Subject: Standing frame for balance training, with a powered lift

Hello,

We supply rehabilitation clinics. Their therapists need a wheeled standing frame in which a patient with weak legs can practise balance, held at feet, knees and hips, with a table in front. One therapist must be able to bring the patient up from a wheelchair behind the frame, so it needs a powered lift.

Patients weigh up to 120 kg and are 1.55 to 1.85 m tall. The frame should sway with them by at least 8 degrees in every direction, with a smaller range and a firm hold to choose from. Resistance must suit weak and strong patients. All settings are made without tools. If the legs give way, the hip support must carry the full weight; each knee support must take 600 N. The frame must not tip at full lean.

The lift must pull 1,200 N through 700 mm within 30 seconds. It must not raise anyone while the frame is free to sway. It needs an emergency stop, and a way to lower the patient when the power fails.

The frame must roll through 900 mm clear doorways, park in a bay 1,350 mm long and weigh no more than 100 kg. Clinics have 220 V mains; please stay within 200 W. Use is indoors, about ten patients a day, 250 days a year, with a disinfectant wipe after each.

We expect to sell 300 a year and want materials and labour below 3,500 euros each. Our own workshop does steel fabrication and machining. We can't spend more than 3,000 euros on any one mould or press tool, and one fitter assembles each frame.

Kind regards,
Purchasing, rehabilitation equipment

## Design

## What a leaning or falling patient does to the frame

I take 120 kg as 1,200 N. Three cases size the structure:

- **Lean.** At 13 degrees, the farthest the posts sway, a body centre 1,000 mm above the bending point moves 1,000 × sin 13° = 225 mm.
- **Collapse.** 1,200 N on the hip bar, about 500 mm behind the uprights, gives 600 N m, or 300 N m for each upright.
- **Lift.** 1,200 N hangs on the hoist while each knee pushes forward with 600 N.

## Two posts that sway, and one hoist

Two uprights 600 mm apart leave the rear open. Table, knee bar and hip bar tie them together. Fore-and-aft hinges at these ties let both posts lean sideways in parallel, so the table stays level then. It does pitch with the posts fore and aft.

| Choice | Taken | Rejected, and why |
|---|---|---|
| Sway joint | One heavy coil spring in each post's foot | Solid rubber filling the same 102 mm bore, 90 mm long, E = 4 MPa: 236 N m/rad, under half the need. A ball joint with a ring of small springs: many more pieces |
| Lift | One motor and shaft winding two belts | Linear actuator: a 700 mm stroke is over 700 mm long even when closed, and the box is 560 mm wide. Two winders: two motors to keep in step |
| Table height | Hand-set telescopes with gas springs | Powered columns: two more drives for a setting made once per patient |

The cost aim settles the last two rows.

## How stiff is useful?

A passive patient pulls the frame over at about 1,200 N × 1 m = 1,200 N m/rad, and the frame's own weight adds an estimated 375. Each spring has 15 mm wire, 60 mm mean diameter and 4.5 free turns, which gives 520 N m/rad, or 1,040 for the pair.

An acetal ring round each spring, parked in a stepped slot, props the coils higher up. I estimate 1.15, 1.6 and 2.5 times the bare stiffness on its upper three steps. The lower two settings therefore need the patient's own muscles; the third about balances a passive one, and the stiffest brings one back upright.

## Three sway ranges from one sleeve

Each upright's 56 mm neck meets the mouth of its 102 mm cylinder at a nominal 11 degrees. A stepped acetal sleeve slides down into that gap: its 77 mm step leaves 6 degrees, and its 101.7 mm step locks the post.

Return springs push the sleeves home, so if a wire breaks, its post locks as soon as it stands upright. One lever at the table's front edge lifts both sleeves through sheathed wires. The two springs push with 126 N and the sleeves weigh about 16 N. That is 142 N on a 46 mm radius, or 37 N at the ball, 176 mm out, before friction. A switch in each sleeve, wired in series, blocks lifting until both posts are locked.

## Tubes that carry a collapse

Collapse decides the tubes. The 28 × 3 inner tube has a section modulus of 1,334 mm³: 300 N m gives 225 MPa. The 35 × 2 outer tube sees 185 MPa. S355 would carry that, but a lean and a sudden fall more than double it, so both are of 25CrMo4, quenched and tempered to a yield of 700 MPa. The outer tube is bonded and pinned in its seat, so no weld lies where it bends most. The hip arms are 30 × 5 tube of S355 and reach about 135 MPa at their welded roots; with 2.5 mm walls it would be 210 MPa, and past yield in a sudden fall. The hip bar is a 25 × 25 × 3 box, also of S355: 1,200 N in the middle of its 600 mm gives 180 N m, or 113 MPa. A 20 mm box of stainless 304 would see 199 MPa, and bend in a sudden fall.

Two gas springs push 320 to 395 N against the 362 N that rides on the inner tubes. A clamp holds each height, and an index pin backs it every 50 mm.

## Lifting from under the table

The winder sits in front of the uprights. Rollers bring the belts down 3 mm from the uprights' plane, so a patient who hangs plumb hardly tips the frame.

- **Torque:** the full coil's radius is 30 mm, so 1,200 N needs 36 N m. An 18 N m gearmotor and a 46:20 gear pair give 39 N m after losses.
- **Speed:** 22 rpm / 2.3 at 27 mm mean radius is 27 mm/s, or 26 s for 700 mm.
- **Holding:** the 0.5 N m motor brake holds 0.5 × 230 = 115 N m at the shaft. Its hand lever lowers the patient without power, against a load resistor.
- **Bearings:** two 6004s carry the shaft. An outboard 6900 in a bridge takes an estimated 740 of the 1,110 N on the pinion, sparing the gearbox.

## Made by sawing, cutting, turning and welding

At 300 a year, steel needs no special dies. Only foam pads and bellows need moulds.

| Pieces | Material | Process and what it asks |
|---|---|---|
| Side rails | S355 box 50 × 25 × 3 | Sawn, mitred, welded |
| Cross plate, castor arms | S235, 12 and 10 mm | Laser-cut; arms bent at 12 mm inner radius |
| Uprights | 25CrMo4 tube, quenched and tempered, chromed | Sawn, drilled |
| Hip arms, hip bar | S355 tube and box, chromed | Sawn, drilled, welded |
| Knee bar | Stainless 304 | Sawn, welded |
| Main springs | Spring steel | Coiled, hardened, ground, peened |
| Lock sleeves, rings, rollers | Acetal | Turned; slides without grease |
| Lifter chassis, cover | S235, 3 and 1.5 mm | Laser-cut, bent |
| Bulkheads, pinion bridge | Aluminium 6061 | Milled, for bearing seats |
| Gear, pinion | 42CrMo4 | Hobbed |
| Boards, table | Beech plywood | Routed |
| Pads; bellows | Foam; EPDM | Moulded |
| Sling; load band, foot straps | Padded coated fabric; coated polyester webbing | Cut, sewn |

The two floor boards cover about 0.40 m². In 25 mm plywood they weigh some 7 kg; 5 mm steel would weigh 16 kg.

Castors, gearmotor, gas springs, clamp levers, index plungers, buckles, switches and power supply are bought.

## Leads that cross moving joints

Mains ends at the supply on the base. A coiled 24 V lead climbs the left upright to the stop button on the lifter; another reaches the handset on the right arm. The lock switches' leads follow the wire sheaths up the uprights. One stop contact breaks the supply, the other the brake's feed, so a sinking patient who drives the motor can't hold the brake open.

## Building it, and getting back in

The fitter starts with the welded base, castors and boards. Spring units are built on the bench and bolted in from below; sleeves, bellows, sliders and inner tubes follow from above. Table and selector come next, then the bench-built lifter, pads and sling. Four screws free the lifter's cover, and two wing screws with lock nuts hold the lifter on its posts.

## Check against the brief

- **Patient height:** met by calculation. Table 922 to 1,222 mm over the footboard on pins; elbows at 0.63 of height need 977 to 1,166 mm. The lowest 22 mm of travel relies on the clamps alone. The knee pads' centres reach 382 to 534 mm; knees at 0.285 of height need 442 to 527 mm. Hips at 0.53 of height need 822 to 981 mm; with the table on the pin nearest elbow height the hip pads' centres reach up to 807 and 1,007 mm, and the pads are 178 mm high.
- **Sway of 8 degrees:** met by calculation. It is 11 nominal, about 10 on the softest step, where the bending point drops, and about 13 on the stiffest, where it rises. The 6-degree range and lock are there.
- **Resistance:** four steps; to be tested.
- **One therapist, from a wheelchair behind:** to be tested, since the rear castors, set 100 mm back against tipping, can hold a wide wheelchair that much farther off.
- **Settings without tools:** met for all that is set for a patient. The lift's end switches are set under its screwed cover.
- **Hip support, 1,200 N:** to be tested. With the posts upright the inner tubes reach 225 MPa. At 13 degrees rearward, with the arms 420 mm above the outer tubes, 600 N × (500 × cos 13° + 420 × sin 13°) = 349 N m gives 262 MPa; the outer tubes' feet, 800 mm below the arms, see 247 MPa. Legs that give way at once can double that to 523 MPa, which S355 wouldn't stand; the tempered 25CrMo4 yields at 700 MPa, a factor of 1.3. The same fall puts 270 MPa on the arms and 226 MPa on the hip bar, both of S355: factors of 1.3 and 1.6. The hip bar, the arms' welded roots and the grip of their clamps need a proof load of 2,400 N.
- **Knees, 600 N each:** to be tested. With the pads closed up, the knee bar sees 600 N × 214 mm = 128 N m, or 123 MPa; its 304 yields at 210 MPa. Its welds and pins are still to be worked out.
- **Tipping:** to be tested. With the heel cups in their rearmost holes, ankles about 310 mm behind the uprights plus 1,000 × sin 13° = 225 mm of lean make 535 mm; the rear wheels touch at 605 mm at worst. At 505 mm the margin would come wholly from the frame's own weight. A patient collapsed on the hip bar hangs farther back still: 500 × cos 13° + 930 × sin 13° = 696 mm with the bar at its highest, so the tipping test needs 1,200 N on that bar. The patient then pulls with 1,200 N × 91 mm = 109 N m, or twice that if the legs give way at once, against at least 850 N of frame an estimated 500 mm ahead of the wheels, 425 N m. In a sudden fall each rear wheel carries up to 1,530 N for a moment, 530 mm behind the cross plate: 811 N m, or 268 MPa in the S355 side rail. Castors swung to the rear touch at 665 mm and carry 1,450 N each: 283 MPa in the rail, but 1,450 N × 179 mm = 260 N m, or 312 MPa, in the rear castor arms where they leave it. Their 10 mm S235 yields at 235 MPa, so these two arms must be 15 mm thick, for 139 MPa; the model below still has them at 10 mm. The castors are rated for 100 kg, or 981 N: their maker must confirm 1,530 N for a moment, or stronger ones must be fitted. A diagonal fall loads one side more; rail, arm and castor must be worked out for it. Sideways, 225 mm of lean stays inside the wheels, which touch at 327 mm at worst.
- **Lift, 1,200 N, 700 mm, 30 s:** to be tested. The rated speed gives 26 s, but friction in the guide rollers can use up the 8% of rated torque in hand; the driver allows up to 44 N m.
- **No lift while free, emergency stop, lowering without power:** provided; to be tested.
- **Doorway, 900 mm:** met once the castors trail straight: 827 mm over supply and castors, about 870 mm with the mains cord's bow. Castors that still stand sideways can make it too wide.
- **Length, 1,350 mm:** met, about 1,300 mm with the brake pedals at their worst angles.
- **Mass, 100 kg:** to be tested. The pieces add up to an estimated 95 kg, 10 kg over my own aim, and leads, welds, paint and 0.9 kg for thicker rear castor arms come on top.
- **Mains, 220 V and 200 W:** met by calculation. The motor is held to 3.5 A and the brake takes 0.3 A, which is 91 W at 24 V before the supply's losses.
- **Ten patients a day:** spring and gear life to be tested. On the stiffest step, 13 degrees take 2.5 × 520 × 0.227 = 295 N m at each spring, or 890 MPa in its wire before its curvature is counted. Its fatigue life must be worked out first; if that falls short, the spring needs thicker wire together with more free turns, since thicker wire alone would raise the stress, or the sway on that step must be smaller.
- **Disinfectant:** to be tested. A wipe doesn't reach into the fibres of plain fabric or hook-and-loop tape, so the foot straps and the sling are of coated fabric and coated webbing, and close with buckles. The lift's belts are still plain polyester webbing and must be coated too, with the coil's radius worked out afresh; the other materials are to be tested.
- **Cost and tooling limits:** not costed; parts, labour and each mould must be priced before release. One motor, hand-set heights and stock tube serve them; the tempered tube for the uprights costs more. Whether one fitter can raise the lifter to its posts alone is to be tested.

I won't release the frame before its rear castor arms are thickened, its belts are coated and it has passed the tipping test and the proof load on the hip support.

design.py (build123d, millimetres) builds the pieces and their assembly, and ends with product, the parts list, where each made piece names the folder of its shop programs. Its other words: bodies: what moves as one, the first standing still; joins: how the copies of a body hold; joints: a tree, each at 0 in the pose drawn; stops: copies that meet at the end of a range; loops: pins that close a linkage; couples: gears, screws, belts and cables; followers: pushed along until they touch; springs: their two ends; cables: drawn only; order: each copy with the way it comes from, and how far; show: about six seconds of the product at work; carries: the load of its use; yearly: how many are made in a year; spec: the ratings, loads, sizes and flows of such a product; drives: what moves each axis; tools: tool points with their payload. Part 1 of 5:

FILE: design.py
"""Balance trainer: a standing frame on two sprung uprights, with an electric belt lifter.

The front (table end) is -y, the user enters from +y, and the uprights stand at y = 0.
Of two like copies the first is the left one (-x).
"""
import math
from collections import namedtuple

from build123d import *


SIDES = (-1, 1)
UPRIGHT_X = 300
PLUNGER_D, PLUNGER_THREAD, PLUNGER_PIN, PLUNGER_TRAVEL, PLUNGER_HOLE, PLUNGER_PITCH = 10, 7, 6, 5, 6.2, 1  # mini index plungers

# Base
DECK = 55
RAIL_X, RAIL_W, RAIL_H, RAIL_WALL, RAIL_LENGTH = 357, 50, 25, 3, 772
RAIL_BOTTOM, RAIL_INNER = DECK - RAIL_H, RAIL_X - RAIL_W / 2
BASE_Y, WHEELBASE = 78, 1114
CRANK_ANGLE, CRANK_T, CRANK_R = 55, 10, 12
CASTOR_H, WHEEL_D, WHEEL_W, CASTOR_TRAIL, CASTOR_STEM = 104, 70, 25, 30, 10
CROSS_FRONT, CROSS_REAR, CROSS_T = -65, 75, 12
LEDGE_X, LEDGE_W, LEDGE_L, LEDGE_T = 327, 50, 230, 5
LEDGE_Y, LEDGE_PITCH, BOARD_SCREW_X = (-185, 215), 120, 314
BOARD_T, BOARD_HALF, BOARD_EDGE = 25, RAIL_INNER - 1, 8
FRONT_BOARD_SIDE, FRONT_BOARD_NOSE = -332, -415
FOOTBOARD_SIDE, FOOTBOARD_MIDDLE = 382, 360
FOOT_X, PEG_SPAN, PEG_SHIFT, PEG_ROWS, HEEL_Y, TOE_Y = 133, 148, 40, range(185, 311, 25), 260, 125
PEG_D, PEG_L, PEG_IN_CUP = 8, 45, 25
HEEL_R, HEEL_WALL, HEEL_POST, HEEL_H = 80, 14, 24, 58
TOE_END, TOE_FOLD = 13, (34, 70)
SUPPLY_X, SUPPLY_Y, SUPPLY_W, SUPPLY_L, SUPPLY_H, SUPPLY_FOOT = -397, 7, 80, 128, 116, 4
SUPPLY_SEAM, SUPPLY_RIB, SEAM = 76, 6, 0.8
SUPPLY_FEET = [(sx * 34, sy * 58) for sx in SIDES for sy in SIDES]
BRACKET_T, BRACKET_SCREWS = 5, [(-BOARD_SCREW_X, -84), (-BOARD_SCREW_X, 94)]

# Spring units
CYLINDER_D, CYLINDER_BORE, RIM = 108, 102, 290
PIVOT = 174  # the spring bends about z = 160 at its softest and z = 195 at its hardest
SWAY, HALF_SWAY = 11, 6
# The 4.5 free coils bend at 520 N m/rad in each spring, and at 1.15, 1.6 and 2.5 times that on the ring's upper steps; the frame's own weight takes 375 of the pair's 1040.
SPRING_MEAN, SPRING_WIRE, SPRING_PITCH, SPRING_TURNS = 60, 15, 20, 8
SPRING_BORE, SPRING_D = 45.6, 74.4  # both ground, for the plugs and for the ring
FOOT_TURNS, HEAD_TURNS, PLUG_GRIP = 2, 1.5, 0.08  # the end coils are screwed on the plugs, which open them by so much: 22 N m, and 65 MPa in the wire
WIRE_PIN_D, WIRE_PIN_L, WIRE_PIN_HOLE, WIRE_PIN_TURN = 5, 24, 5.3, 20  # tight in the plugs, free in the wire, so many degrees from its tips, where it bears no load
THREAD_ROOT_W, THREAD_FLANK, THREAD_RELIEF, PLUG_EDGE = 10.8, 20, 16, 6
FOOT_T, FOOT_PCD, NECK_L, NECK_EDGE, TUBE_SEAT, HEAD_PIN_Z = 12, 80, 78, 3, 64, 266
WAIST_FLATS, WAIST_FLAT_L = 41, 14  # for a spanner
SPRING_Z = DECK + FOOT_T
HEAD_Z = SPRING_Z + SPRING_TURNS * SPRING_PITCH + SPRING_WIRE
RING_STEPS, RING_TURN, RING_LIFT, SLOT_W, RING_STEM_D = (195, 171, 147, 123), 14, 3, 8, 6
SLOT_PLAY = (SLOT_W - RING_STEM_D) / 2 - 0.05
RING_H, RING_STEM_Z, RING_WAIST, RING_STEM_L, RING_KNOB_R = 62, 54, 57, 40, 70
CYLINDER_PLAY, SPRING_PLAY = 0.15, 0.1  # a side: of the foot and the ring in the cylinder, and of the spring in the ring
SLEEVE_TOP, SLEEVE_TRAVEL = 402, 60
SLEEVE_SEAT, HALF_STEP_L, LEAD_IN_L, LEAD_IN, SLEEVE_PLAY = 13, 9, 9, 15, 0.15
SLEEVE_Z = RIM + SLEEVE_SEAT
LOCK_SWITCH_Z, LOCK_SWITCH_PRESSED, LOCK_SLOT, LOCK_SCREW_WAY, LOCK_LEAD_R = 63, 14.4, (28, 8), (15, 14.5), 49.5  # in each sleeve; the switch works at 14.8 and bears 14 from its screws
LOCK_HINGE, LOCK_LEVER_L, LOCK_LEVER_LIFT, LOCK_LEVER_SWING, LOCK_ROLLER_D, LOCK_ROLLER_RISE = (-8.6, 7.6), 16, 12.5, 10.5, 4.8, 3.4
HALF_STEP_D, HEAD_D = (round(CYLINDER_BORE * math.cos(math.radians(a)) - 2 * (RIM - PIVOT) * math.sin(math.radians(a))) for a in (HALF_SWAY, SWAY))
BELLOWS_Z, BELLOWS_TOP, BELLOWS_D, BELLOWS_WALL, BELLOWS_FOLDS, BELLOWS_CUFF = 236, 400, 156, 2, 5, 16
BEAD_AT, BEAD_W, BEAD_H = 11.5, 4, 0.9  # from the bellows' ends
CUFF_TIE_W, CUFF_TIE_T, CUFF_TIE_Z = 4.8, 1.3, 394
COLLAR_Z, COLLAR_D, COLLAR_H = 424, 48, 26
RETURN_D, RETURN_WIRE, RETURN_COILS, RETURN_FREE = 41, 2.5, 7.5, 115
RETURN_POCKET = 14
RETURN_Z = SLEEVE_TOP - RETURN_POCKET
EAR_R, EAR_T, EAR_W, EAR_Z, EAR_TURN = 40, 6, 14, 436, 45

# Uprights
OUTER_D, OUTER_WALL, OUTER_TOP = 35, 2, 705
OUTER_Z, OUTER_BORE = HEAD_Z + NECK_L - TUBE_SEAT, OUTER_D - 2 * OUTER_WALL
INNER_D, INNER_WALL, INNER_TOP = 28, 3, 1195
HEIGHT_TRAVEL = 322
# Two gas springs push 320 N at the top and 395 N at the lowest, against the 362 N that ride on the inner tubes.
GAS_L, GAS_STROKE, GAS_ROD, GAS_TUBE, GAS_BODY, GAS_EYE, GAS_EYE_T, GAS_END, GAS_PIN = 920, 400, 8, 18, 470, 16, 10, 20, 8
INNER_Z = HEAD_PIN_Z + GAS_PIN / 2 + HEIGHT_TRAVEL
SLIDE_BUSH_H, BUSH_PIN_L, LINER_FLANGE = 55, 5, 3
CLAMP_Z, CLAMP_D, CLAMP_H, CLAMP_LEVER_Z, CLAMP_SET_Z = 672, 46, 80, 720, 686
LOCK_PIN_Z, LOCK_PIN_PITCH = 742, 50
SOCKET_Z, SOCKET_D, SOCKET_H, SOCKET_PIN_Z = 1163, 36, 43, 1180
HINGE_Z, AXLE_D, AXLE_REAR, AXLE_SHOULDER = 1213, 25, 20, -83
JOURNAL_D, BARREL_D, BARREL_BORE, BARREL_L = 16, 28, 18, 102
JOURNAL_L = BARREL_L + 2.3

# Knee support
KNEE_Z, SLIDER_Z, SLIDER_D, SLIDER_H = 613, 590, 45, 70
KNEE_PIN_D, KNEE_PIN_START, KNEE_PIN_SHOULDER, KNEE_PIN_END, KNEE_JOURNAL = 25, -18.5, -108, -139, 18
EYE_D, EYE_L = 30, 26
KNEE_BAR_W, KNEE_BAR_T = 25, 10
KNEE_BAR_Y = KNEE_PIN_SHOULDER - 0.2 - EYE_L / 2
KNOB_D, KNOB_STUD = 60, 125
KNEE_X, KNEE_PAD_Y, KNEE_PAD_Z, KNEE_PAD_W, KNEE_PAD_H, KNEE_PAD_DEPTH = 105, 85, 577, 172, 190, 120
KNEE_PLATE = (136, 154, 3)
CARRIER, CARRIER_L = (30, 15, 2, 2.5), 44
STEM_SLEEVE, STEM_SLEEVE_L = (20, 40, 2, 9.5), 40
STEM, STEM_L = (15, 35, 2, 7), 238
STEM_Z = KNEE_Z - (CARRIER[1] + STEM_SLEEVE[1]) / 2
STOP_PIN_D, STEM_PITCH, STEM_STEPS = 5, 20, 9
STEM_STOP_Y = KNEE_BAR_Y - (STEM_SLEEVE_L + STOP_PIN_D) / 2 - 0.2
BOSS_D, PLUNGER_BOSS_D, BOSS_H = 12, 16, 6
PAD_EDGE, PAD_DRAFT = 10, 1.5

# Pelvic support
ARM_Z, ARM_D, ARM_WALL, ARM_END = 993, 30, 5, 566
ARM_CLAMP_Z, ARM_CLAMP_D, ARM_CLAMP_H, ARM_LEVER_Z = 957, 45, 76, 1020
ARM_START = 15
GRIP_Y, GRIP_D, GRIP_L = 27, 62, 150
CLOSURE_Y, CLOSURE_D, CLOSURE_NECK, CLOSURE_RING_L, CLOSURE_HEAD_L = 475, 48, 40, 30, 26
CLOSURE_SHOULDER = CLOSURE_Y + CLOSURE_RING_L / 2 + 0.2
CLOSURE_LEVER_Y = CLOSURE_SHOULDER + CLOSURE_HEAD_L / 2
ARM_STOP_Y, ARM_PIN_Y, ARM_PIN_PITCH = 280, 549, 25
HOOK_GAP = ARM_D + 1
CROSSBAR = (25, 25, 3, 4)  # square, so that the hip pads cannot turn down
CROSSBAR_HALF = UPRIGHT_X - 20
HIP_X, HIP_REACH, HIP_ANGLE, HIP_TILT = 149, 64, 42, 10
HIP_HOLES = [HIP_X + 25 * k for k in range(-4, 4)]
HIP_PAD, HIP_PLATE, HOLDER_D, HOLDER_L, HIP_STAY = (150, 178, 35), (116, 140, 3), 41, 30, (25, 10)
HANDSET_Y = 258

# Table and selector
FRAME = (40, 20, 2, 4)
FRAME_Z = HINGE_Z + BARREL_D / 2
TABLE_Z, TABLE_T, TABLE_EDGE = FRAME_Z + FRAME[1], 30, 12
TABLE_HALF, TABLE_REAR, TABLE_SIDE, TABLE_NOSE, TABLE_CORNER = 355, 180, -220, -278, 35
BELLY_Y, BELLY_R, BELLY_T, BELLY_LIP, BELLY_SWEEP = 285, 240, 32, 26, 118
BELLY_BELOW, BELLY_ABOVE, BELLY_PARTING = 32, 38, -14
FRAME_FRONT, FRAME_REAR, POST_Y = -186, 80, -135
TABLE_SCREWS_X, TABLE_SCREW_Y = (-240, 0, 240), 55
POST_X, POST_D, POST_WALL, POST_Z = 90, 25, 3, 1012
SELECTOR_X, SELECTOR_Z, SELECTOR_Y, DISC_D, DISC_T = -170, 1167, -282, 124, 6
BACK_PLATE_T, DRUM_T, DRUM_GAP, DRUM_D, CABLE_R, WIRE_D, PIVOT_SHOULDER = 6, 13.5, 0.3, 101, 46, 1.6, 20
LEVER_ANGLE, LEVER_TAB, LEVER_TAB_W, LEVER_D, LEVER_START, LEVER_L = 69, 94, 22, 15, 63, 103
ANCHOR_ANGLE, SELECTOR_TURN = 50, 75
SELECTOR_STEPS, SELECTOR_FREE = (0, 21), 32  # notches for 11 and 6 degrees of sway; beyond SELECTOR_FREE the lever only follows the lock sleeves
STOP_PIN_R, STOP_PIN_ANGLE, NIPPLE_ANGLE, NIPPLE_L, CABLE_STOP_AT, CABLE_STOP = 34, 270, ANCHOR_ANGLE + 11, 11, 34, (8, 8, 12.5)
STOP_PIN_L, NIPPLE_SLIT, SPRING_POST_AT, SPRING_POST_D, SPRING_POST_L = 30, 3, (57, 229), 4, 16
TAKE_UP_D, TAKE_UP_WIRE, TAKE_UP_COILS, TAKE_UP_FREE = 13, 1, 15, 32
QUADRANT_R, QUADRANT_T, QUADRANT_END, NOTCH_DEPTH = 53, 8, 8, 5
LATCH_D, LATCH_L, LATCH_TIP, LATCH_TRAVEL = 10, 20, 6, 6
LATCH_SPRING_D, LATCH_WIRE, LATCH_COILS, LATCH_SPRING_L, LATCH_FREE = 8, 0.8, 14, 35, 50
SELECTOR_ARM = (20, 20, 2, 3)

# Lifter
BOX_HALF, BOX_FRONT, BOX_REAR, BOX_Z, BOX_H = 280, -255, -175, 990, 120
COVER_T, COVER_LIP, CHASSIS_T = 1.5, 30, 3
WALL_Y, FLOOR_Z, CEILING_Z = BOX_REAR - CHASSIS_T, BOX_Z + COVER_T + CHASSIS_T, BOX_Z + BOX_H - COVER_T
SHAFT_Y, SHAFT_Z, SHAFT_D, SHAFT_HALF = -215, 1071, 20, 197
MODULE, PINION_TEETH, WHEEL_TEETH, BACKLASH, PINION_W, WHEEL_GEAR_W = 1.5, 20, 46, 0.1, 20, 18
MOTOR_Z = SHAFT_Z - MODULE * (PINION_TEETH + WHEEL_TEETH) / 2
BULKHEAD_T, BULKHEAD_X = 15, (-139, 119)  # their outer faces
BEARING_D, BEARING_W, MOTOR_PILOT, MOTOR_SCREW = 42, 12, 28, 15.5  # 6004
BULKHEAD_REAR_Z, BULKHEAD_TOP_Y, BULKHEAD_FLOOR_Y = 1098, -230, (-241, -190)
BELT_X, BELT_W, BELT_T, BELT_TRAVEL, WINDING_R = 170, 45, 1.2, 700, 27
SPOOL_D, SPOOL_CORE, SPOOL_CHEEK, SPOOL_FLANGE, SPOOL_ROOM, SPOOL_HUB, SPOOL_FLAT = 72, 44, 5.5, 4, 47, 2, 14  # the cheeks run close to three walls, which keep the belts on
BELT_TURNS, BELT_PIN_R, BELT_PIN_L, COIL_D = 6, 18.5, 55, 60
SPOOL_FLOOR = SPOOL_HUB + SPOOL_CHEEK
SPOOL_L = SPOOL_FLOOR + SPOOL_ROOM + SPOOL_FLANGE
SPOOL_X = BELT_X - SPOOL_ROOM / 2 - SPOOL_FLOOR
WINDER_TURN = round(math.degrees(BELT_TRAVEL / WINDING_R))
SPOOL_KEY_X = SPOOL_X + 15  # clear of the threads in the shaft's ends
SHAFT_KEYS = [(-SPOOL_KEY_X, 22), (SPOOL_X - 10, 18), (SPOOL_KEY_X, 22)]  # middle and length, DIN 6885 A 6 x 6
SPACER_D, SPACER_WALL, SPACER_L = 25, 2, BULKHEAD_X[1] - BULKHEAD_X[0] - 2 * BEARING_W
MOTOR_D, GEARBOX_L, MOTOR_CAN_L, BRAKE_D, BRAKE_L = 52, 78, 98, 46, 25
RELEASE_X, RELEASE_Y, RELEASE_Z, RELEASE_L = -80, -205, 1010, 49  # the brake's hand lever
PINION_BEARING, PINION_SHIM = (10, 22, 6), 1  # 6900
BRIDGE_W, BRIDGE_H, BRIDGE_L, BRIDGE_TOP, BRIDGE_GAP, BRIDGE_SCREW = 70, 32, 30, 12.5, 36, 27
LIMIT_X, LIMIT_T, LIMIT_W, LIMIT_PITCH, SWITCH_PRESS, SWITCH_FREE = 229, 8, 32, 1.75, 0.6, 8.9
TAPPET_Y, TAPPET_Z, TAPPET_L, TAPPET_HEAD, TAPPET_OUT = 7, 9, 20, (12, 2.5), 5  # from the wall and from the shaft; each sets 2 in or out, which is 190 of belt
LIMIT_TRAVEL = WINDER_TURN * LIMIT_PITCH / 360
SWITCH_X = (LIMIT_X - TAPPET_OUT + SWITCH_PRESS - SWITCH_FREE, LIMIT_X + LIMIT_T + LIMIT_TRAVEL + TAPPET_OUT - SWITCH_PRESS + SWITCH_FREE)
SWITCH_HOLES, SWITCH_PLUNGER, SWITCH_T = 9.5, -2.5, 6.4
SWITCH_Z = [SHAFT_Z + s * (TAPPET_Z - SWITCH_PLUNGER) for s in SIDES]
SLACK_X, SLACK_Z, SLACK_POST_L, SLACK_T, SLACK_HOLES, SLACK_HINGE = 196, 1021, 25, 10.3, (11.1, 5.15), (-11.5, 8.2)  # V3 switches
RESISTOR_Z, RESISTOR_HOLES, RESISTOR_FOOT = 1088, (19.85, 10.7), 2
GUIDE, GUIDE_Z, GUIDE_END, GUIDE_MITRE = (50, 60, 3, 5), 1035, 0, 15
ROLLER_Y, ROLLER_Z, ROLLER_D, ROLLER_L, ROLLER_AXLE = -18, 1031, 28, 53, 12
BEAM, POST_SLEEVE_D, POST_SLEEVE_L, POST_SCREW_Z = (40, 50, 2, 4), 32, 100, 1098
POST_SLEEVE_Z = BOX_Z + BOX_H - POST_SLEEVE_L
STOP_Y, STOP_Z, STOP_BOX, STOP_SCREWS = -217, 1050, (58, 52, 44), 40
GROMMET_HOLE, GROMMET_BORE = 14, 8
PCB_X, PCB_Z, PCB_W, PCB_H, PCB_TOP, PCB_T, PCB_STANDOFF = -241, 1064, 60, 96, 40, 1.6, 8
PCB_HOLES = [(sx * 25.5, sy * 35.5) for sx in SIDES for sy in SIDES]
PCB_PLUGS = {"supply": (22, 9), "motor": (6, -31), "resistor": (-14, -31), "handset": (16, 34), "limits": (3.7, 34), "slack": (-11, 34),
             "stop": (-0.5, 25.5), "locks": (-19.5, 25.5)}
SOCKET_AT, LOCK_SOCKET_AT = (-236, -208), (-260, -198)

# Sling: flat sizes, l along the band from its middle and s across it
SLING_Z, SLING_TILT, SLING_T, SLING_R, SLING_WRAP = 624, 45, 5, 106, 99
SLING_BACK, SLING_WING, SLING_EYE_S, SLING_TIP_R = 96, 185, 74, 24
SLING_BACK_S, SLING_WING_S, SLING_ELBOW = (-12, 255), (14, 195), (85, 14)
BINDING_W, BINDING_T, SEAM_W, SEAM_S, WING_SEAM_W = 9, 1, 6, (150, 115), 3
HIP_STRAP_L, HIP_STRAP_S, HIP_STRAP_LAP, HIP_STRAP_R, HIP_STRAP_FOLD = 40, 60, 36, 12, 130
SLING_BEND = math.radians(SLING_WRAP) * (SLING_R + SLING_T / 2)
HOOK_WIRE, HOOK_H, STRAP_W, STRAP_T = 5, 76, 25, 2
LOOP_L, LOOP_BEND, LOOP_GAP = 218, 10, 0.1  # the load band's end loops lie that far along the wings
BAND_Z, LOOP_R = -BINDING_T - STRAP_T, (SLING_T + BINDING_T) / 2
SAFETY_HANG, SAFETY_R, SAFETY_SLOPE, SAFETY_AT, GRAB_HANG, GRAB_R, GRAB_SLOPE, GRAB_AT = 195, 24, 16, 160, 100, 10, 16, 198
BUCKLE_SPAN, BUCKLE_W, BUCKLE_T, BUCKLE_DOWN, BUCKLE_TAIL, LADDER_L, TAIL_R, TAIL_FOLD = 44, 31, 8, 80, 20, 8, 19.5, 110

# Strips, end to end: a straight length, or a bend as (angle, inner radius)
_crank = math.radians(CRANK_ANGLE)
_rise = CASTOR_H + CRANK_T - RAIL_BOTTOM
_setback = (CRANK_R + CRANK_T) * math.tan(_crank / 2)
CASTOR_ARM = [(WHEELBASE - RAIL_LENGTH) / 2 - _rise / math.tan(_crank) - _setback, (-CRANK_ANGLE, CRANK_R),
              _rise / math.sin(_crank) - _setback]
TOE_RISE = [26, (40, 8), 6, (-40, 30)]
COVER = [COVER_LIP - 2 * COVER_T, (90, COVER_T), BOX_H - 4 * COVER_T, (90, COVER_T), BOX_REAR - BOX_FRONT - 2 * COVER_T]
BELT_END = [30, (195, 2.7), 19, (-15, 10), 7]


def turn_back(radius, slope):
    """The steps by which webbing turns through a loop and comes back to lie on itself, and how far before the loop it lands."""
    outer, a = radius + STRAP_T, math.radians(slope)
    down = (outer * (1 + math.cos(a)) - LOOP_BEND * (1 - math.cos(a)) - 2 * STRAP_T - LOOP_GAP) / math.sin(a)
    return [(180 + slope, radius), down, (-slope, LOOP_BEND)], (outer + LOOP_BEND) * math.sin(a) + down * math.cos(a)


SHORT_LOOP = [(-60, 4), 4, (120, 8), 4, (-60, 4)]
LOAD_BAND = [SLING_BACK, (SLING_WRAP, SLING_R + SLING_T + BINDING_T), LOOP_L, (180, LOOP_R), 90, *SHORT_LOOP, 47]  # from its middle
_loop, _reach = turn_back(GRAB_R, GRAB_SLOPE)
GRAB_LOOP = [GRAB_HANG, *_loop, GRAB_HANG - _reach]
_loop, _reach = turn_back(SAFETY_R, SAFETY_SLOPE)
SAFETY_TAIL = [BUCKLE_DOWN, (-180 - SAFETY_SLOPE, TAIL_R), TAIL_FOLD, (-180, STRAP_T), TAIL_FOLD]
SAFETY_STRAP = [SAFETY_HANG, _loop[0], BUCKLE_DOWN, (180, STRAP_T), *SAFETY_TAIL]
BUCKLE_STRAP = [SAFETY_HANG - _reach, (SAFETY_SLOPE, LOOP_BEND), _loop[1] - BUCKLE_DOWN - BUCKLE_SPAN, (-180, STRAP_T), BUCKLE_TAIL]

# A hole: its mouth, its way, diameter and depth; tap is the length of thread, sink a countersink's diameter, a flat one has no point, and fine is a fine thread's pitch.
Bore = namedtuple("Bore", "at along d depth tap sink reamed flat fine", defaults=(0, 0, False, False, 0))
PITCH = {2: 0.4, 3: 0.5, 4: 0.7, 5: 0.8, 6: 1, 8: 1.25, 10: 1.5, 12: 1.75}
X, Y, Z = Vector(1, 0, 0), Vector(0, 1, 0), Vector(0, 0, 1)
ON, UNDER = (Align.CENTER, Align.CENTER, Align.MIN), (Align.CENTER, Align.CENTER, Align.MAX)


def polar(r, angle):
    return r * math.cos(math.radians(angle)), r * math.sin(math.radians(angle))


def place(x, y, z, up=Z, along=None):
    """A frame at that point, with its z toward up and its x toward along."""
    return Location(Plane((x, y, z), x_dir=along or (Y if abs(Vector(up).X) > 0.9 else X), z_dir=up))


def tap_drill(hole):
    return round(hole.d - (hole.fine or PITCH[hole.d]) - 0.04 * (hole.d == 12) + 0.01, 1)


def plunger_seat(at, along, wall):
    return Bore(at, along, PLUNGER_D, wall + 5, tap=wall + 3, fine=PLUNGER_PITCH)


def drill(holes):
    """Cuts the holes from the piece that is being built."""
    for hole in holes:
        core = tap_drill(hole) if hole.tap else hole.d
        with Locations(Plane(hole.at, z_dir=hole.along)):
            Cylinder(core / 2, hole.depth, align=ON, mode=Mode.SUBTRACT)
            if not hole.flat:
                with Locations((0, 0, hole.depth)):
                    Cone(core / 2, 0, 0.3 * core, align=ON, mode=Mode.SUBTRACT)
            if hole.tap:
                Cylinder(hole.d / 2, hole.tap, align=ON, mode=Mode.SUBTRACT)
            if hole.sink:
                Cone(hole.sink / 2, core / 2, (hole.sink - core) / 2, align=ON, mode=Mode.SUBTRACT)


def half_section(*corners):
    """Half the section of a round piece through (r, z) corners; a third number chamfers that corner."""
    points = []
    for before, corner, after in zip(corners[-1:] + corners[:-1], corners, corners[1:] + corners[:1]):
        here = Vector(corner[:2])
        points += [here + (Vector(other[:2]) - here).normalized() * corner[2] for other in (before, after)] if len(corner) > 2 else [here]
    with BuildSketch(Plane.XZ) as section:
        with BuildLine():
            Polyline(points, close=True)
        make_face()
    return section.sketch


def bush_section(outer, bore, length, edge=0.5):
    return half_section((bore / 2, 0, edge), (outer / 2, 0, edge), (outer / 2, length, edge), (bore / 2, length, edge))


def tube_section(d, wall):
    with BuildSketch() as section:
        Circle(d / 2)
        Circle(d / 2 - wall, mode=Mode.SUBTRACT)
    return section.sketch


def box_section(w, h, wall, r):
    with BuildSketch() as section:
        RectangleRounded(w, h, r)
        RectangleRounded(w - 2 * wall, h - 2 * wall, r - wall, mode=Mode.SUBTRACT)
    return section.sketch


def strip_path(steps, t):
    """The frames along a bent strip's underside, as (point, heading): its start, then each step's middle and end."""
    point, heading = Vector(0, 0), 0
    frames = [(point, heading)]
    for step in steps:
        for _ in range(2):
            if isinstance(step, tuple):
                turn, radius = step[0] / 2, step[1] + t * (step[0] > 0)
                point += Vector(polar(2 * radius * math.sin(math.radians(abs(turn)) / 2), heading + turn / 2))
                heading += turn
            else:
                point += Vector(polar(step / 2, heading))
            frames.append((point, heading))
    return frames


def strip_section(steps, t):
    """The edge of a bent strip that starts at the origin along x, its underside on z = 0."""
    frames = strip_path(steps, t)
    under, upper = ([point + Vector(polar(rise, heading + 90)) for point, heading in frames] for rise in (0, t))
    with BuildSketch(Plane.XZ) as section:
        with BuildLine():
            for face in (under, upper):
                for k, step in enumerate(steps):
                    ThreePointArc(face[2 * k:2 * k + 3]) if isinstance(step, tuple) else Line(face[2 * k], face[2 * k + 2])
            Line(under[0], upper[0])
            Line(under[-1], upper[-1])
        make_face()
    return section.sketch


def cope(z, d):
    """Hollows a tube's end to fit a round piece of diameter d that lies along y."""
    with Locations(place(0, 0, z, Y)):
        Cylinder(d / 2, 2 * d, mode=Mode.SUBTRACT)


# ---------------------------------------------------------------- Base

RAIL_SECTION = (RAIL_H, RAIL_W, RAIL_WALL, 4.5)
RAIL_CUT = (RAIL_LENGTH + RAIL_H / math.tan(_crank)) / 2


def make_side_rail():
    with BuildPart() as rail:
        extrude(box_section(*RAIL_SECTION), amount=RAIL_LENGTH, both=True)
        for end in SIDES:
            split(bisect_by=Plane((0, 0, end * RAIL_CUT), z_dir=(-math.cos(_crank), 0, end * math.sin(_crank))), keep=Keep.BOTTOM)
    return rail.part


CASTOR_ARM_HOLES = [Bore((0, 0, CRANK_T), -Z, CASTOR_STEM, CRANK_T + 6, tap=CRANK_T + 4)]


def make_castor_arm():
    """Its leg covers the rail's whole mitre, and is milled flush with the rail's underside."""
    with BuildPart() as arm:
        extrude(strip_section(CASTOR_ARM, CRANK_T), amount=RAIL_W / 2, both=True)
        split(bisect_by=Plane.XY.offset(RAIL_BOTTOM - CASTOR_H))
        Cylinder(RAIL_W / 2, CRANK_T, align=ON)
        drill(CASTOR_ARM_HOLES)
    return arm.part


FOOT_SCREWS = [polar(FOOT_PCD / 2, a) for a in (60, 120, 240, 300)]
CROSS_PLATE_HOLES = [Bore((s * UPRIGHT_X + x, y, CROSS_T), -Z, 11, CROSS_T + 1) for s in SIDES for x, y in FOOT_SCREWS]


def make_cross_plate():
    with BuildPart() as plate:
        with BuildSketch():
            with Locations((0, (CROSS_FRONT + CROSS_REAR) / 2)):
                Rectangle(2 * RAIL_INNER, CROSS_REAR - CROSS_FRONT)
        extrude(amount=CROSS_T)
        drill(CROSS_PLATE_HOLES)
    return plate.part


def make_ledge():
    with BuildPart() as ledge:
        with BuildSketch():
            RectangleRounded(LEDGE_W, LEDGE_L, 4)
            with Locations([(BOARD_SCREW_X - LEDGE_X, s * LEDGE_PITCH / 2) for s in SIDES]):
                Circle(5.5 / 2, mode=Mode.SUBTRACT)
        extrude(amount=LEDGE_T)
    return ledge.part


PILOT = 3.4  # for 4.8 screws in beech
BOARD_SCREWS = [[(s * BOARD_SCREW_X, y + e * LEDGE_PITCH / 2) for s in SIDES for e in SIDES] for y in LEDGE_Y]
TOE_SCREWS = [(s * FOOT_X + e * PEG_SPAN / 2, TOE_Y) for s in SIDES for e in SIDES]
PEG_COLUMNS = [s * (FOOT_X + shift) + e * PEG_SPAN / 2 for s in SIDES for e in SIDES for shift in (0, PEG_SHIFT)]
FRONT_BOARD_HOLES = [*(Bore((x, y, 0), Z, PILOT, 21) for x, y in BOARD_SCREWS[0]), Bore((*BRACKET_SCREWS[0], BOARD_T), -Z, PILOT, 21)]
FOOTBOARD_HOLES = [*(Bore((x, y, 0), Z, PILOT, 21) for x, y in BOARD_SCREWS[1]),
                   *(Bore((x, y, BOARD_T), -Z, PILOT, 21) for x, y in (BRACKET_SCREWS[1], *TOE_SCREWS)),
                   *(Bore((x, y, BOARD_T), -Z, PEG_D + 0.2, 21) for x in PEG_COLUMNS for y in PEG_ROWS)]


def front_board_outline():
    with BuildSketch() as outline:
        with BuildLine():
            Polyline((-BOARD_HALF, FRONT_BOARD_SIDE), (-BOARD_HALF, CROSS_FRONT - 1), (BOARD_HALF, CROSS_FRONT - 1), (BOARD_HALF, FRONT_BOARD_SIDE))
            ThreePointArc((BOARD_HALF, FRONT_BOARD_SIDE), (0, FRONT_BOARD_NOSE), (-BOARD_HALF, FRONT_BOARD_SIDE))
        make_face()
    return outline.sketch


def make_front_board():
    with BuildPart() as board:
        extrude(front_board_outline(), amount=BOARD_T, dir=Z)
        fillet(board.edges().filter_by(GeomType.CIRCLE), BOARD_EDGE)
        drill(FRONT_BOARD_HOLES)
    return board.part


def footboard_outline():
    right = [(BOARD_HALF, CROSS_REAR + 1), (BOARD_HALF, FOOTBOARD_SIDE), (BOARD_HALF - 50, FOOTBOARD_SIDE), (BOARD_HALF - 95, FOOTBOARD_MIDDLE)]
    with BuildSketch() as outline:
        Polygon(*right, *[(-x, y) for x, y in right[::-1]], align=None)
        fillet(outline.vertices().filter_by(lambda v: abs(v.X) < BOARD_HALF - 1), 50)
    return outline.sketch


def make_footboard():
    with BuildPart() as board:
        extrude(footboard_outline(), amount=BOARD_T)
        drill(FOOTBOARD_HOLES)
    return board.part


HEEL_CUP_HOLES = [Bore((s * PEG_SPAN / 2, 0, 0), Z, PEG_D - 0.1, PEG_IN_CUP) for s in SIDES]


def make_heel_cup():
    """Its two pegs stand at y = 0."""
    with BuildPart() as cup:
        with BuildSketch() as plan:
            SlotArc(Edge.make_three_point_arc((-PEG_SPAN / 2, 0), (0, HEEL_R - math.sqrt(HEEL_R ** 2 - PEG_SPAN ** 2 / 4)), (PEG_SPAN / 2, 0)), HEEL_WALL)
            with Locations([(s * PEG_SPAN / 2, 0) for s in SIDES]):
                Circle(HEEL_POST / 2)
            fillet(plan.vertices().filter_by(lambda v: v.Y > 4), 9)
        extrude(amount=HEEL_H)
        fillet(cup.edges().group_by(Axis.Z)[-1], 4)
        drill(HEEL_CUP_HOLES)
    return cup.part


TOE_HOLE = 5.5
TOE_FLAT = PEG_SPAN / 2 + TOE_END - BUCKLE_SPAN / 2 - strip_path(TOE_RISE, STRAP_T)[-1][0].X  # up to the buckle's bar
TOE_STRAP = [*TOE_RISE, TOE_FLAT, (180, STRAP_T), TOE_FOLD[0], (-180, STRAP_T), TOE_FOLD[1]]
TOE_BUCKLE_STRAP = [*TOE_RISE, TOE_FLAT, (180, STRAP_T), BUCKLE_TAIL]


def toe_tape(steps):
    with BuildPart() as tape:
        extrude(strip_section(steps, STRAP_T), amount=STRAP_W / 2, both=True)
        fillet(tape.edges().filter_by(Axis.Z).group_by(Axis.X)[0], STRAP_W / 3)
        with Locations((TOE_END, 0)):
            Cylinder(TOE_HOLE / 2, STRAP_T, align=ON, mode=Mode.SUBTRACT)
    return tape.part


def make_toe_buckle_strap():
    return toe_tape(TOE_BUCKLE_STRAP)


def make_toe_strap():
    """Coated webbing. Its tail lies folded over the buckle; let out round a shoe, the two straps span 225 and leave 40 of it."""
    return toe_tape(TOE_STRAP)


SUPPLY_BRACKET_HOLES = [Bore((x, y, BRACKET_T), -Z, 4, BRACKET_T + 3, tap=BRACKET_T + 2) for x, y in SUPPLY_FEET]


def make_supply_bracket():
    """Its origin lies under the middle of the supply."""
    ears = [(x - SUPPLY_X, y - SUPPLY_Y) for x, y in BRACKET_SCREWS]
    with BuildPart() as bracket:
        with BuildSketch() as plan:
            Rectangle(SUPPLY_W, SUPPLY_L + 4)
            with Locations(((ears[0][0] + 25) / 2, (ears[0][1] + ears[1][1]) / 2)):
                Rectangle(ears[0][0] + 1, ears[1][1] - ears[0][1] + 26)
            with Locations((-UPRIGHT_X - SUPPLY_X, -SUPPLY_Y)):
                Circle(CYLINDER_D / 2 + 7, mode=Mode.SUBTRACT)
            fillet(plan.vertices(), 4)
            with Locations(ears):
                Circle(5.5 / 2, mode=Mode.SUBTRACT)
        extrude(amount=BRACKET_T)
        drill(SUPPLY_BRACKET_HOLES)
    return bracket.part


# ---------------------------------------------------------------- Spring units

def gate_outline():
    """The resistance slot with its three hooked notches, seen from the front; y is the height over the deck."""
    levels = [z - DECK + SLOT_PLAY for z in RING_STEPS]
    notch = polar((CYLINDER_D + CYLINDER_BORE) / 4, RING_TURN)[1]
    with BuildSketch() as gate:
        SlotCenterPoint((0, (levels[0] + RING_LIFT + levels[-1]) / 2), (0, levels[-1]), SLOT_W)
        with Locations([(notch / 2, z + RING_LIFT) for z in levels[:-1]]):
            SlotCenterToCenter(notch, SLOT_W)
        with Locations([(notch, z + RING_LIFT / 2) for z in levels[:-1]]):
            SlotCenterToCenter(RING_LIFT, SLOT_W, rotation=90)
    return gate.sketch


def bead_groove(z):
    """The corners of the groove for a bead of the bellows, which begins at z."""
    return [(CYLINDER_D / 2 - deep, z + up) for deep, up in ((0, -0.1), (1, -0.1), (1, BEAD_W + 0.1), (0, BEAD_W + 0.1))]


def make_spring_cylinder():
    bore = CYLINDER_BORE / 2
    with BuildPart() as cylinder:
        revolve(half_section((bore, 0), (CYLINDER_D / 2, 0), *bead_groove(BELLOWS_Z + BEAD_AT - DECK), (CYLINDER_D / 2, RIM - DECK, 1), (bore, RIM - DECK, 0.5)), Axis.Z)
        extrude(Plane.XZ * gate_outline(), amount=CYLINDER_D, dir=-Y, mode=Mode.SUBTRACT)
    return cylinder.part


PLUG_D = SPRING_BORE + PLUG_GRIP
FOOT_PLUG_L, HEAD_PLUG_L = (turns * SPRING_PITCH + SPRING_WIRE / 2 for turns in (FOOT_TURNS, HEAD_TURNS))
WIRE_PIN_TURNS = (WIRE_PIN_TURN, 360 * SPRING_TURNS - WIRE_PIN_TURN)


def wire_pin_hole(turn, foot, start, depth, d=WIRE_PIN_D):
    """The hole through the wire so many degrees from its lower tip, from that diameter inward; the spring stands on z = foot."""
    out = Vector(polar(1, turn))
    return Bore(out * start / 2 + Z * (foot + SPRING_WIRE / 2 + SPRING_PITCH * turn / 360), -out, d, depth)


WIRE_PIN_SEAT = WIRE_PIN_L - (SPRING_D - PLUG_D) / 2 + 1
MAIN_SPRING_HOLES = [wire_pin_hole(turn, 0, SPRING_MEAN + SPRING_WIRE, SPRING_WIRE + 1, WIRE_PIN_HOLE) for turn in WIRE_PIN_TURNS]
SPRING_FOOT_HOLES = [*(Bore((x, y, 0), Z, 10, FOOT_T + 5, tap=FOOT_T + 3) for x, y in FOOT_SCREWS), wire_pin_hole(WIRE_PIN_TURNS[0], FOOT_T, PLUG_D, WIRE_PIN_SEAT)]


def plug_thread(start, turns):
    """The cutters, one a turn, for the right-hand groove of the spring's wire, whose middle passes x at the height start."""
    root, crest = PLUG_D / 2, HEAD_D / 2 + 1
    wide = THREAD_ROOT_W / 2 + (crest - root) * math.tan(math.radians(THREAD_FLANK))
    with BuildPart(mode=Mode.PRIVATE) as turn:
        with BuildSketch(Plane.XZ):
            Polygon((root, -THREAD_ROOT_W / 2), (crest, -wide), (crest, wide), (root, THREAD_ROOT_W / 2), align=None)
        sweep(path=Edge.make_helix(SPRING_PITCH, SPRING_PITCH, root), is_frenet=True)
    return [Pos(0, 0, start + k * SPRING_PITCH) * turn.part for k in range(turns)]


def make_spring_foot():
    """Its rim centres the spring in the cylinder; the cone at its tip runs below the groove's root, and leads the first coil on."""
    rim, root, crest, top = CYLINDER_BORE / 2 - CYLINDER_PLAY, SPRING_BORE / 2, HEAD_D / 2, FOOT_T + FOOT_PLUG_L
    with BuildPart() as foot:
        revolve(half_section((0, FOOT_T + THREAD_RELIEF), (crest, FOOT_T + THREAD_RELIEF), (crest, top, PLUG_EDGE), (0, top)), Axis.Z)
        for groove in plug_thread(FOOT_T + SPRING_WIRE / 2, 3):
            add(groove, mode=Mode.SUBTRACT)
        revolve(half_section((0, 0), (rim, 0, 1), (rim, FOOT_T, 1), (root, FOOT_T), (root, FOOT_T + THREAD_RELIEF), (0, FOOT_T + THREAD_RELIEF)), Axis.Z)
        drill(SPRING_FOOT_HOLES)
    return foot.part


def make_main_spring():
    """Open coils, hardened, ground and shot-peened; screwing them on the plugs opens them a little, and a pin through each tip keeps them there."""
    with BuildPart() as spring:
        with BuildLine():
            Helix(SPRING_PITCH, SPRING_TURNS * SPRING_PITCH, SPRING_MEAN / 2, center=(0, 0, SPRING_WIRE / 2))
        with BuildSketch(Plane.XZ):
            with Locations((SPRING_MEAN / 2, SPRING_WIRE / 2)):
                Circle(SPRING_WIRE / 2)
                Rectangle((SPRING_D - SPRING_BORE) / 2, SPRING_PITCH, mode=Mode.INTERSECT)
        sweep(is_frenet=True)
        drill(MAIN_SPRING_HOLES)
    return spring.part


HEAD_SHOULDER = NECK_L - TUBE_SEAT
HEAD_WAIST = HEAD_SHOULDER - THREAD_RELIEF
SPRING_HEAD_HOLES = [Bore((-HEAD_D / 2, 0, HEAD_PIN_Z - HEAD_Z), X, GAS_PIN, HEAD_D + 1), wire_pin_hole(WIRE_PIN_TURNS[1], SPRING_Z - HEAD_Z, PLUG_D, WIRE_PIN_SEAT)]


def make_spring_head():
    """Its plug is grooved up to the spring's end, and a spanner on its waist screws both plugs home.

    Its neck holds the outer tube in a deep seat, guides the lock sleeve, works the lock switch, and meets the cylinder's mouth at full sway."""
    root, neck, seat = SPRING_BORE / 2, HEAD_D / 2, OUTER_D / 2 + 0.05
    with BuildPart() as head:
        revolve(half_section((0, -HEAD_PLUG_L), (neck, -HEAD_PLUG_L, PLUG_EDGE), (neck, HEAD_WAIST), (0, HEAD_WAIST)), Axis.Z)
        for groove in plug_thread(-SPRING_WIRE / 2 - 2 * SPRING_PITCH, 3):
            add(groove, mode=Mode.SUBTRACT)
        revolve(half_section((0, HEAD_WAIST), (root, HEAD_WAIST), (root, HEAD_SHOULDER), (neck, HEAD_SHOULDER), (neck, NECK_L, NECK_EDGE), (seat, NECK_L, 1), (seat, HEAD_SHOULDER), (0, HEAD_SHOULDER)), Axis.Z)
        with Locations([place(s * WAIST_FLATS / 2, 0, HEAD_SHOULDER - THREAD_RELIEF / 2, s * X) for s in SIDES]):
            Box(HEAD_D, WAIST_FLAT_L, neck, align=ON, mode=Mode.SUBTRACT)
        drill(SPRING_HEAD_HOLES)
    return head.part


RING_D, RING_BORE = CYLINDER_BORE - 2 * CYLINDER_PLAY, SPRING_D + 2 * SPRING_PLAY
RESISTANCE_RING_HOLES = [Bore((RING_D / 2, 0, RING_STEM_Z), -X, RING_STEM_D - 0.1, 16)]  # tight on the grooved stem


def make_resistance_ring():
    """Its waist props the free coils 83, 59 or 35 above the foot, from 0.4, 0.7 or 2 degrees of sway on; the lowest step leaves them free.

    Its long skirt keeps it from cocking; above the waist the bore opens so that the spring can bend. It is set with the sway locked."""
    bore, flare = RING_BORE / 2, 0.2
    with BuildPart() as ring:
        revolve(half_section((bore, 0, 1), (RING_D / 2, 0, 0.5), (RING_D / 2, RING_H, 0.5), (bore + flare * (RING_H - RING_WAIST), RING_H), (bore, RING_WAIST)), Axis.Z)
        drill(RESISTANCE_RING_HOLES)
    return ring.part


SLEEVE_H = SLEEVE_TOP - SLEEVE_Z
LOCK_SWITCH = place(HEAD_D / 2 + LOCK_SWITCH_PRESSED, LOCK_SLOT[1] / 2, LOCK_SWITCH_Z, -Y, Z)
LOCK_SWITCH_SCREWS = [LOCK_SWITCH * Pos(s * SWITCH_HOLES / 2, 0) for s in SIDES]
# The slot faces the rear on both uprights, so the nipple has a hole for each hand. Then come the lead's way and the screws' pilots
LOCK_SLEEVE_HOLES = [*(Bore((*polar(EAR_R, s * (90 + EAR_TURN)), SLEEVE_H), -Z, 6, 18, tap=14) for s in SIDES),
                     Bore((LOCK_LEAD_R, 0, SLEEVE_H), -Z, 3, SLEEVE_H - LOCK_SWITCH_Z - LOCK_SLOT[0] / 2 + 2),
                     *(Bore(at.position, Y, 1.7, 9) for at in LOCK_SWITCH_SCREWS)]


def lock_slot():
    with BuildSketch(Plane.YZ) as slot:
        with Locations((0, LOCK_SWITCH_Z)):
            SlotOverall(*LOCK_SLOT, rotation=90)
    return slot.sketch


def make_lock_sleeve():
    """Down, two cones lead the wide step into the cylinder's mouth; a third down, the narrow one allows 6 degrees; raised, it is clear.

    It slides on the head's neck and on the tube, 72 apart at the least. The neck's side presses the roller of the switch in its slot over the last 5 mm,
    once the wide step is 14 deep in the mouth; the 1.2 mm that the user's weight sinks the neck stay within that"""
    half, lock, seat = HALF_STEP_D / 2, CYLINDER_BORE / 2 - SLEEVE_PLAY, SLEEVE_TRAVEL - SLEEVE_SEAT
    bell, guide, pocket = HEAD_D / 2 + SLEEVE_PLAY, OUTER_D / 2 + SLEEVE_PLAY, RETURN_D / 2 + 0.7
    lead, bell_h = lock - LEAD_IN_L * math.tan(math.radians(LEAD_IN)), HEAD_Z + NECK_L + 2 + SLEEVE_TRAVEL - SLEEVE_Z
    lead_z = HALF_STEP_L + lead - half
    with BuildPart() as sleeve:
        revolve(half_section((bell, 0, 0.5), (half, 0, 1), (half, HALF_STEP_L), (lead, lead_z), (lock, lead_z + LEAD_IN_L), (lock, seat), (CYLINDER_D / 2, seat, 1),
                             *bead_groove(BELLOWS_TOP - BEAD_AT - BEAD_W - SLEEVE_Z), (CYLINDER_D / 2, SLEEVE_H, 1.5), (pocket, SLEEVE_H, 0.5),
                             (pocket, SLEEVE_H - RETURN_POCKET), (guide, SLEEVE_H - RETURN_POCKET), (guide, bell_h, 1), (bell, bell_h)), Axis.Z)
        extrude(lock_slot(), amount=CYLINDER_D, dir=X, mode=Mode.SUBTRACT)
        with Locations((CYLINDER_D / 2, 0, LOCK_SWITCH_Z)):
            Box(LOCK_SCREW_WAY[1], CYLINDER_D, LOCK_SCREW_WAY[0], align=(Align.MAX, Align.MAX, Align.CENTER), mode=Mode.SUBTRACT)
        drill(LOCK_SLEEVE_HOLES)
    return sleeve.part


BELLOWS_H, CUFF_BORE = BELLOWS_TOP - BELLOWS_Z, CYLINDER_D - 2.2  # the cuffs are stretched by 2%


def bellows_line(out):
    """The bellows' wall as (r, z), that far outside its middle."""
    cuff, pitch = (CUFF_BORE + BELLOWS_WALL) / 2, (BELLOWS_H - 2 * BELLOWS_CUFF - 8) / BELLOWS_FOLDS
    folds = [(BELLOWS_D / 2 + 3 if k % 2 else BELLOWS_D / 2 - 17, BELLOWS_CUFF + 4 + k * pitch / 2) for k in range(1, 2 * BELLOWS_FOLDS)]
    corners = [Vector(p) for p in ((cuff, 0), (cuff, BELLOWS_CUFF), *folds, (cuff, BELLOWS_H - BELLOWS_CUFF), (cuff, BELLOWS_H))]
    normals = [(b - a).normalized().cross(Z) for a, b in zip(corners, corners[1:])]
    points = [p + (m + n) * (out / (1 + m.dot(n))) for p, m, n in zip(corners, normals[:1] + normals, normals + normals[-1:])]
    return points, [5 + out * math.copysign(1, m.cross(n).Z) for m, n in zip(normals, normals[1:])]


def make_bellows():
    (inner, inner_r), (outer, outer_r) = bellows_line(-BELLOWS_WALL / 2), bellows_line(BELLOWS_WALL / 2)
    with BuildPart() as bellows:
        with BuildSketch(Plane.XZ):
            with BuildLine():
                FilletPolyline(inner, radius=inner_r)
                FilletPolyline(outer, radius=outer_r)
                Line(inner[0], outer[0])
                Line(inner[-1], outer[-1])
            make_face()
            with Locations([(CUFF_BORE / 2, z) for z in (BEAD_AT + BEAD_W / 2, BELLOWS_H - BEAD_AT - BEAD_W / 2)]):
                RectangleRounded(2 * BEAD_H, BEAD_W, 0.5)
        revolve(axis=Axis.Z)
    return bellows.part


def make_return_spring():
    with BuildPart() as spring:
        extrude(tube_section(RETURN_D, RETURN_WIRE), amount=COLLAR_Z - RETURN_Z)
    return spring.part


COLLAR_HOLES = [Bore((-COLLAR_D / 2, 0, COLLAR_H / 2), X, 6, 12, tap=10)]


def make_collar():
    with BuildPart() as collar:
        revolve(bush_section(COLLAR_D, OUTER_D + 0.2, COLLAR_H), Axis.Z)
        drill(COLLAR_HOLES)
    return collar.part


COLLAR_EAR_HOLES = [Bore((EAR_R, 0, EAR_T), -Z, 6, EAR_T + 4, tap=EAR_T + 2)]


def make_collar_ear():
    with BuildPart() as ear:
        with BuildSketch():
            SlotCenterPoint((EAR_R / 2 + 5, 0), (EAR_R, 0), EAR_W)
            Circle(COLLAR_D / 2, mode=Mode.SUBTRACT)
        extrude(amount=EAR_T)
        drill(COLLAR_EAR_HOLES)
    return ear.part


# ---------------------------------------------------------------- Uprights

def cross_hole(d, z, outer, along=X):
    return Bore(Z * z - along * outer / 2, along, d, outer + 1)


OUTER_TUBE_HOLES = [cross_hole(GAS_PIN, HEAD_PIN_Z - OUTER_Z, OUTER_D)]


def make_outer_tube():
    """Set in the head with retaining compound and pinned at its foot, so that no weld lies where it bends most."""
    with BuildPart() as tube:
        extrude(tube_section(OUTER_D, OUTER_WALL), amount=OUTER_TOP - OUTER_Z)
        drill(OUTER_TUBE_HOLES)
    return tube.part


INNER_TUBE_HOLES = [cross_hole(4, SLIDE_BUSH_H / 2, INNER_D), cross_hole(GAS_PIN, SOCKET_PIN_Z - INNER_Z, INNER_D),
                    *(Bore((-INNER_D / 2, 0, LOCK_PIN_Z - INNER_Z + k * LOCK_PIN_PITCH), X, PLUNGER_HOLE, INNER_WALL + 2) for k in range(7))]


def make_inner_tube():
    """The height plunger enters one of the holes in its side"""
    with BuildPart() as tube:
        extrude(tube_section(INNER_D, INNER_WALL), amount=INNER_TOP - INNER_Z)
        drill(INNER_TUBE_HOLES)
    return tube.part


SLIDE_BUSH_HOLES = [cross_hole(4, SLIDE_BUSH_H / 2, OUTER_BORE)]

def make_slide_bush():
    """Held on the inner tube's foot by two short pins; it stops under the liner at full height."""
    with BuildPart() as bush:
        revolve(bush_section(OUTER_BORE - 0.4, INNER_D + 0.1, SLIDE_BUSH_H, 0.3), Axis.Z)
        drill(SLIDE_BUSH_HOLES)
    return bush.part


def make_liner():
    bore, body, low = INNER_D / 2 + 0.15, OUTER_BORE / 2 - 0.1, INNER_Z + SLIDE_BUSH_H - OUTER_TOP
    with BuildPart() as liner:
        revolve(half_section((bore, low, 0.3), (body, low, 0.3), (body, 0), (OUTER_D / 2 - 0.1, 0), (OUTER_D / 2 - 0.1, LINER_FLANGE), (bore, LINER_FLANGE, 0.5)), Axis.Z)
    return liner.part


HEIGHT_CLAMP_HOLES = [Bore((CLAMP_D / 2, 0, CLAMP_LEVER_Z - CLAMP_Z), -X, 8, 16, tap=14), plunger_seat((-CLAMP_D / 2, 0, LOCK_PIN_Z - CLAMP_Z), X, (CLAMP_D - INNER_D) / 2),
                      *(Bore((0, s * CLAMP_D / 2, CLAMP_SET_Z - CLAMP_Z), -s * Y, 5, 10, tap=8) for s in SIDES)]


def make_height_clamp():
    seat, bore, step = OUTER_D / 2 + 0.1, INNER_D / 2 + 0.2, OUTER_TOP + LINER_FLANGE - CLAMP_Z
    with BuildPart() as clamp:
        revolve(half_section((seat, 0, 0.5), (CLAMP_D / 2, 0, 1.5), (CLAMP_D / 2, CLAMP_H, 3), (bore, CLAMP_H, 0.5), (bore, step), (seat, step)), Axis.Z)
        drill(HEIGHT_CLAMP_HOLES)
    return clamp.part


SOCKET_HOLES = [cross_hole(GAS_PIN, SOCKET_PIN_Z - SOCKET_Z, SOCKET_D)]


def make_socket():
    bore, depth = INNER_D / 2 + 0.1, INNER_TOP - SOCKET_Z
    with BuildPart() as socket:
        revolve(half_section((bore, 0, 0.5), (SOCKET_D / 2, 0, 0.5), (SOCKET_D / 2, SOCKET_H, 3), (0, SOCKET_H), (0, depth), (bore, depth)), Axis.Z)
        cope(HINGE_Z - SOCKET_Z, AXLE_D)
        drill(SOCKET_HOLES)
    return socket.part


HINGE_AXLE_HOLES = [Bore((0, 0, JOURNAL_L), -Z, 6, 19, tap=15)]


def make_hinge_axle():
    """z = 0 at its shoulder; the journal (16 f7 for composite bushes) points to the front."""
    back, journal = AXLE_SHOULDER - AXLE_REAR, JOURNAL_D / 2 - 0.015
    with BuildPart() as axle:
        revolve(half_section((0, back), (AXLE_D / 2, back, 1.5), (AXLE_D / 2, 0, 0.5), (journal, 0), (journal, JOURNAL_L, 1), (0, JOURNAL_L)), Axis.Z)
        drill(HINGE_AXLE_HOLES)
    return axle.part


HINGE_BARREL_HOLES = [Bore((0, 0, BARREL_L), -Z, BARREL_BORE, BARREL_L + 4, reamed=True)]


def make_hinge_barrel():
    """Reamed for its bushes once it is welded to the frame."""
    with BuildPart() as barrel:
        revolve(bush_section(BARREL_D, BARREL_BORE, BARREL_L, 0.8), Axis.Z)
    return barrel.part


HINGE_CAP_T = 6
HINGE_CAP_HOLES = [Bore((0, 0, HINGE_CAP_T), -Z, 6.6, HINGE_CAP_T + 1, sink=13.5)]


def make_hinge_cap():
    with BuildPart() as cap:
        revolve(half_section((0, 0), (12, 0, 0.3), (12, HINGE_CAP_T, 1), (0, HINGE_CAP_T)), Axis.Z)
        drill(HINGE_CAP_HOLES)
    return cap.part


# ---------------------------------------------------------------- Knee support

KNEE_SLIDER_HOLES = [Bore((0, -SLIDER_D / 2, KNEE_Z - SLIDER_Z), Y, KNEE_PIN_D, 14)]


def make_knee_slider():
    with BuildPart() as slider:
        revolve(bush_section(SLIDER_D, OUTER_D + 0.3, SLIDER_H, 1), Axis.Z)
        drill(KNEE_SLIDER_HOLES)
    return slider.part


KNEE_PIN_L = KNEE_PIN_START - KNEE_PIN_END
KNEE_PIN_GROOVE = KNEE_PIN_START - KNEE_PIN_SHOULDER + EYE_L + 0.4  # for DIN 471 18 x 1.2
KNEE_PIN_HOLES = [Bore((0, 0, 0), Z, 11, KNEE_PIN_L - 28), Bore((0, 0, KNEE_PIN_L), -Z, 10, 34, tap=30)]


def make_knee_pin():
    """Welded into the slider; the knob's long stud goes through it and presses on the upright."""
    body, shoulder, journal = KNEE_PIN_D / 2 - 0.05, KNEE_PIN_START - KNEE_PIN_SHOULDER, KNEE_JOURNAL / 2 - 0.12
    with BuildPart() as pin:
        revolve(half_section((0, 0), (body, 0, 0.3), (body, shoulder, 0.5), (journal, shoulder), (journal, KNEE_PIN_GROOVE), (8.5, KNEE_PIN_GROOVE),
                             (8.5, KNEE_PIN_GROOVE + 1.3), (journal, KNEE_PIN_GROOVE + 1.3), (journal, KNEE_PIN_L, 0.5), (0, KNEE_PIN_L)), Axis.Z)
        drill(KNEE_PIN_HOLES)
    return pin.part


def make_knee_eye():
    with BuildPart() as eye:
        revolve(bush_section(EYE_D, KNEE_JOURNAL, EYE_L), Axis.Z)
    return eye.part


KNEE_BAR_HALF = UPRIGHT_X - EYE_D / 2


def make_knee_bar():
    with BuildPart() as bar:
        with BuildSketch():
            RectangleRounded(KNEE_BAR_W, KNEE_BAR_T, 1)
        extrude(amount=KNEE_BAR_HALF, both=True)
    return bar.part


CARRIER_HOLES = [Bore((0, CARRIER[1] / 2, 0), -Y, 6.5, 4)]


def make_knee_carrier():
    with BuildPart() as carrier:
        extrude(box_section(*CARRIER), amount=CARRIER_L / 2, both=True)
        drill(CARRIER_HOLES)
    return carrier.part


STEM_SLEEVE_HOLES = [Bore((STEM_SLEEVE[0] / 2, 0, 0), -X, PLUNGER_D + 0.5, 4)]


def make_stem_sleeve():
    with BuildPart() as sleeve:
        extrude(box_section(*STEM_SLEEVE), amount=STEM_SLEEVE_L / 2, both=True)
        drill(STEM_SLEEVE_HOLES)
    return sleeve.part


SCREW_BOSS_HOLES = [Bore((0, 0, BOSS_H), -Z, 6, BOSS_H + 4, tap=BOSS_H + 2)]
PLUNGER_BOSS_HOLES = [plunger_seat((0, 0, BOSS_H), -Z, BOSS_H)]


def boss(d, holes):
    with BuildPart() as body:
        revolve(half_section((0, 0), (d / 2, 0, 0.3), (d / 2, BOSS_H, 0.5), (0, BOSS_H)), Axis.Z)
        drill(holes)
    return body.part


def make_screw_boss():
    return boss(BOSS_D, SCREW_BOSS_HOLES)


def make_plunger_boss():
    return boss(PLUNGER_BOSS_D, PLUNGER_BOSS_HOLES)
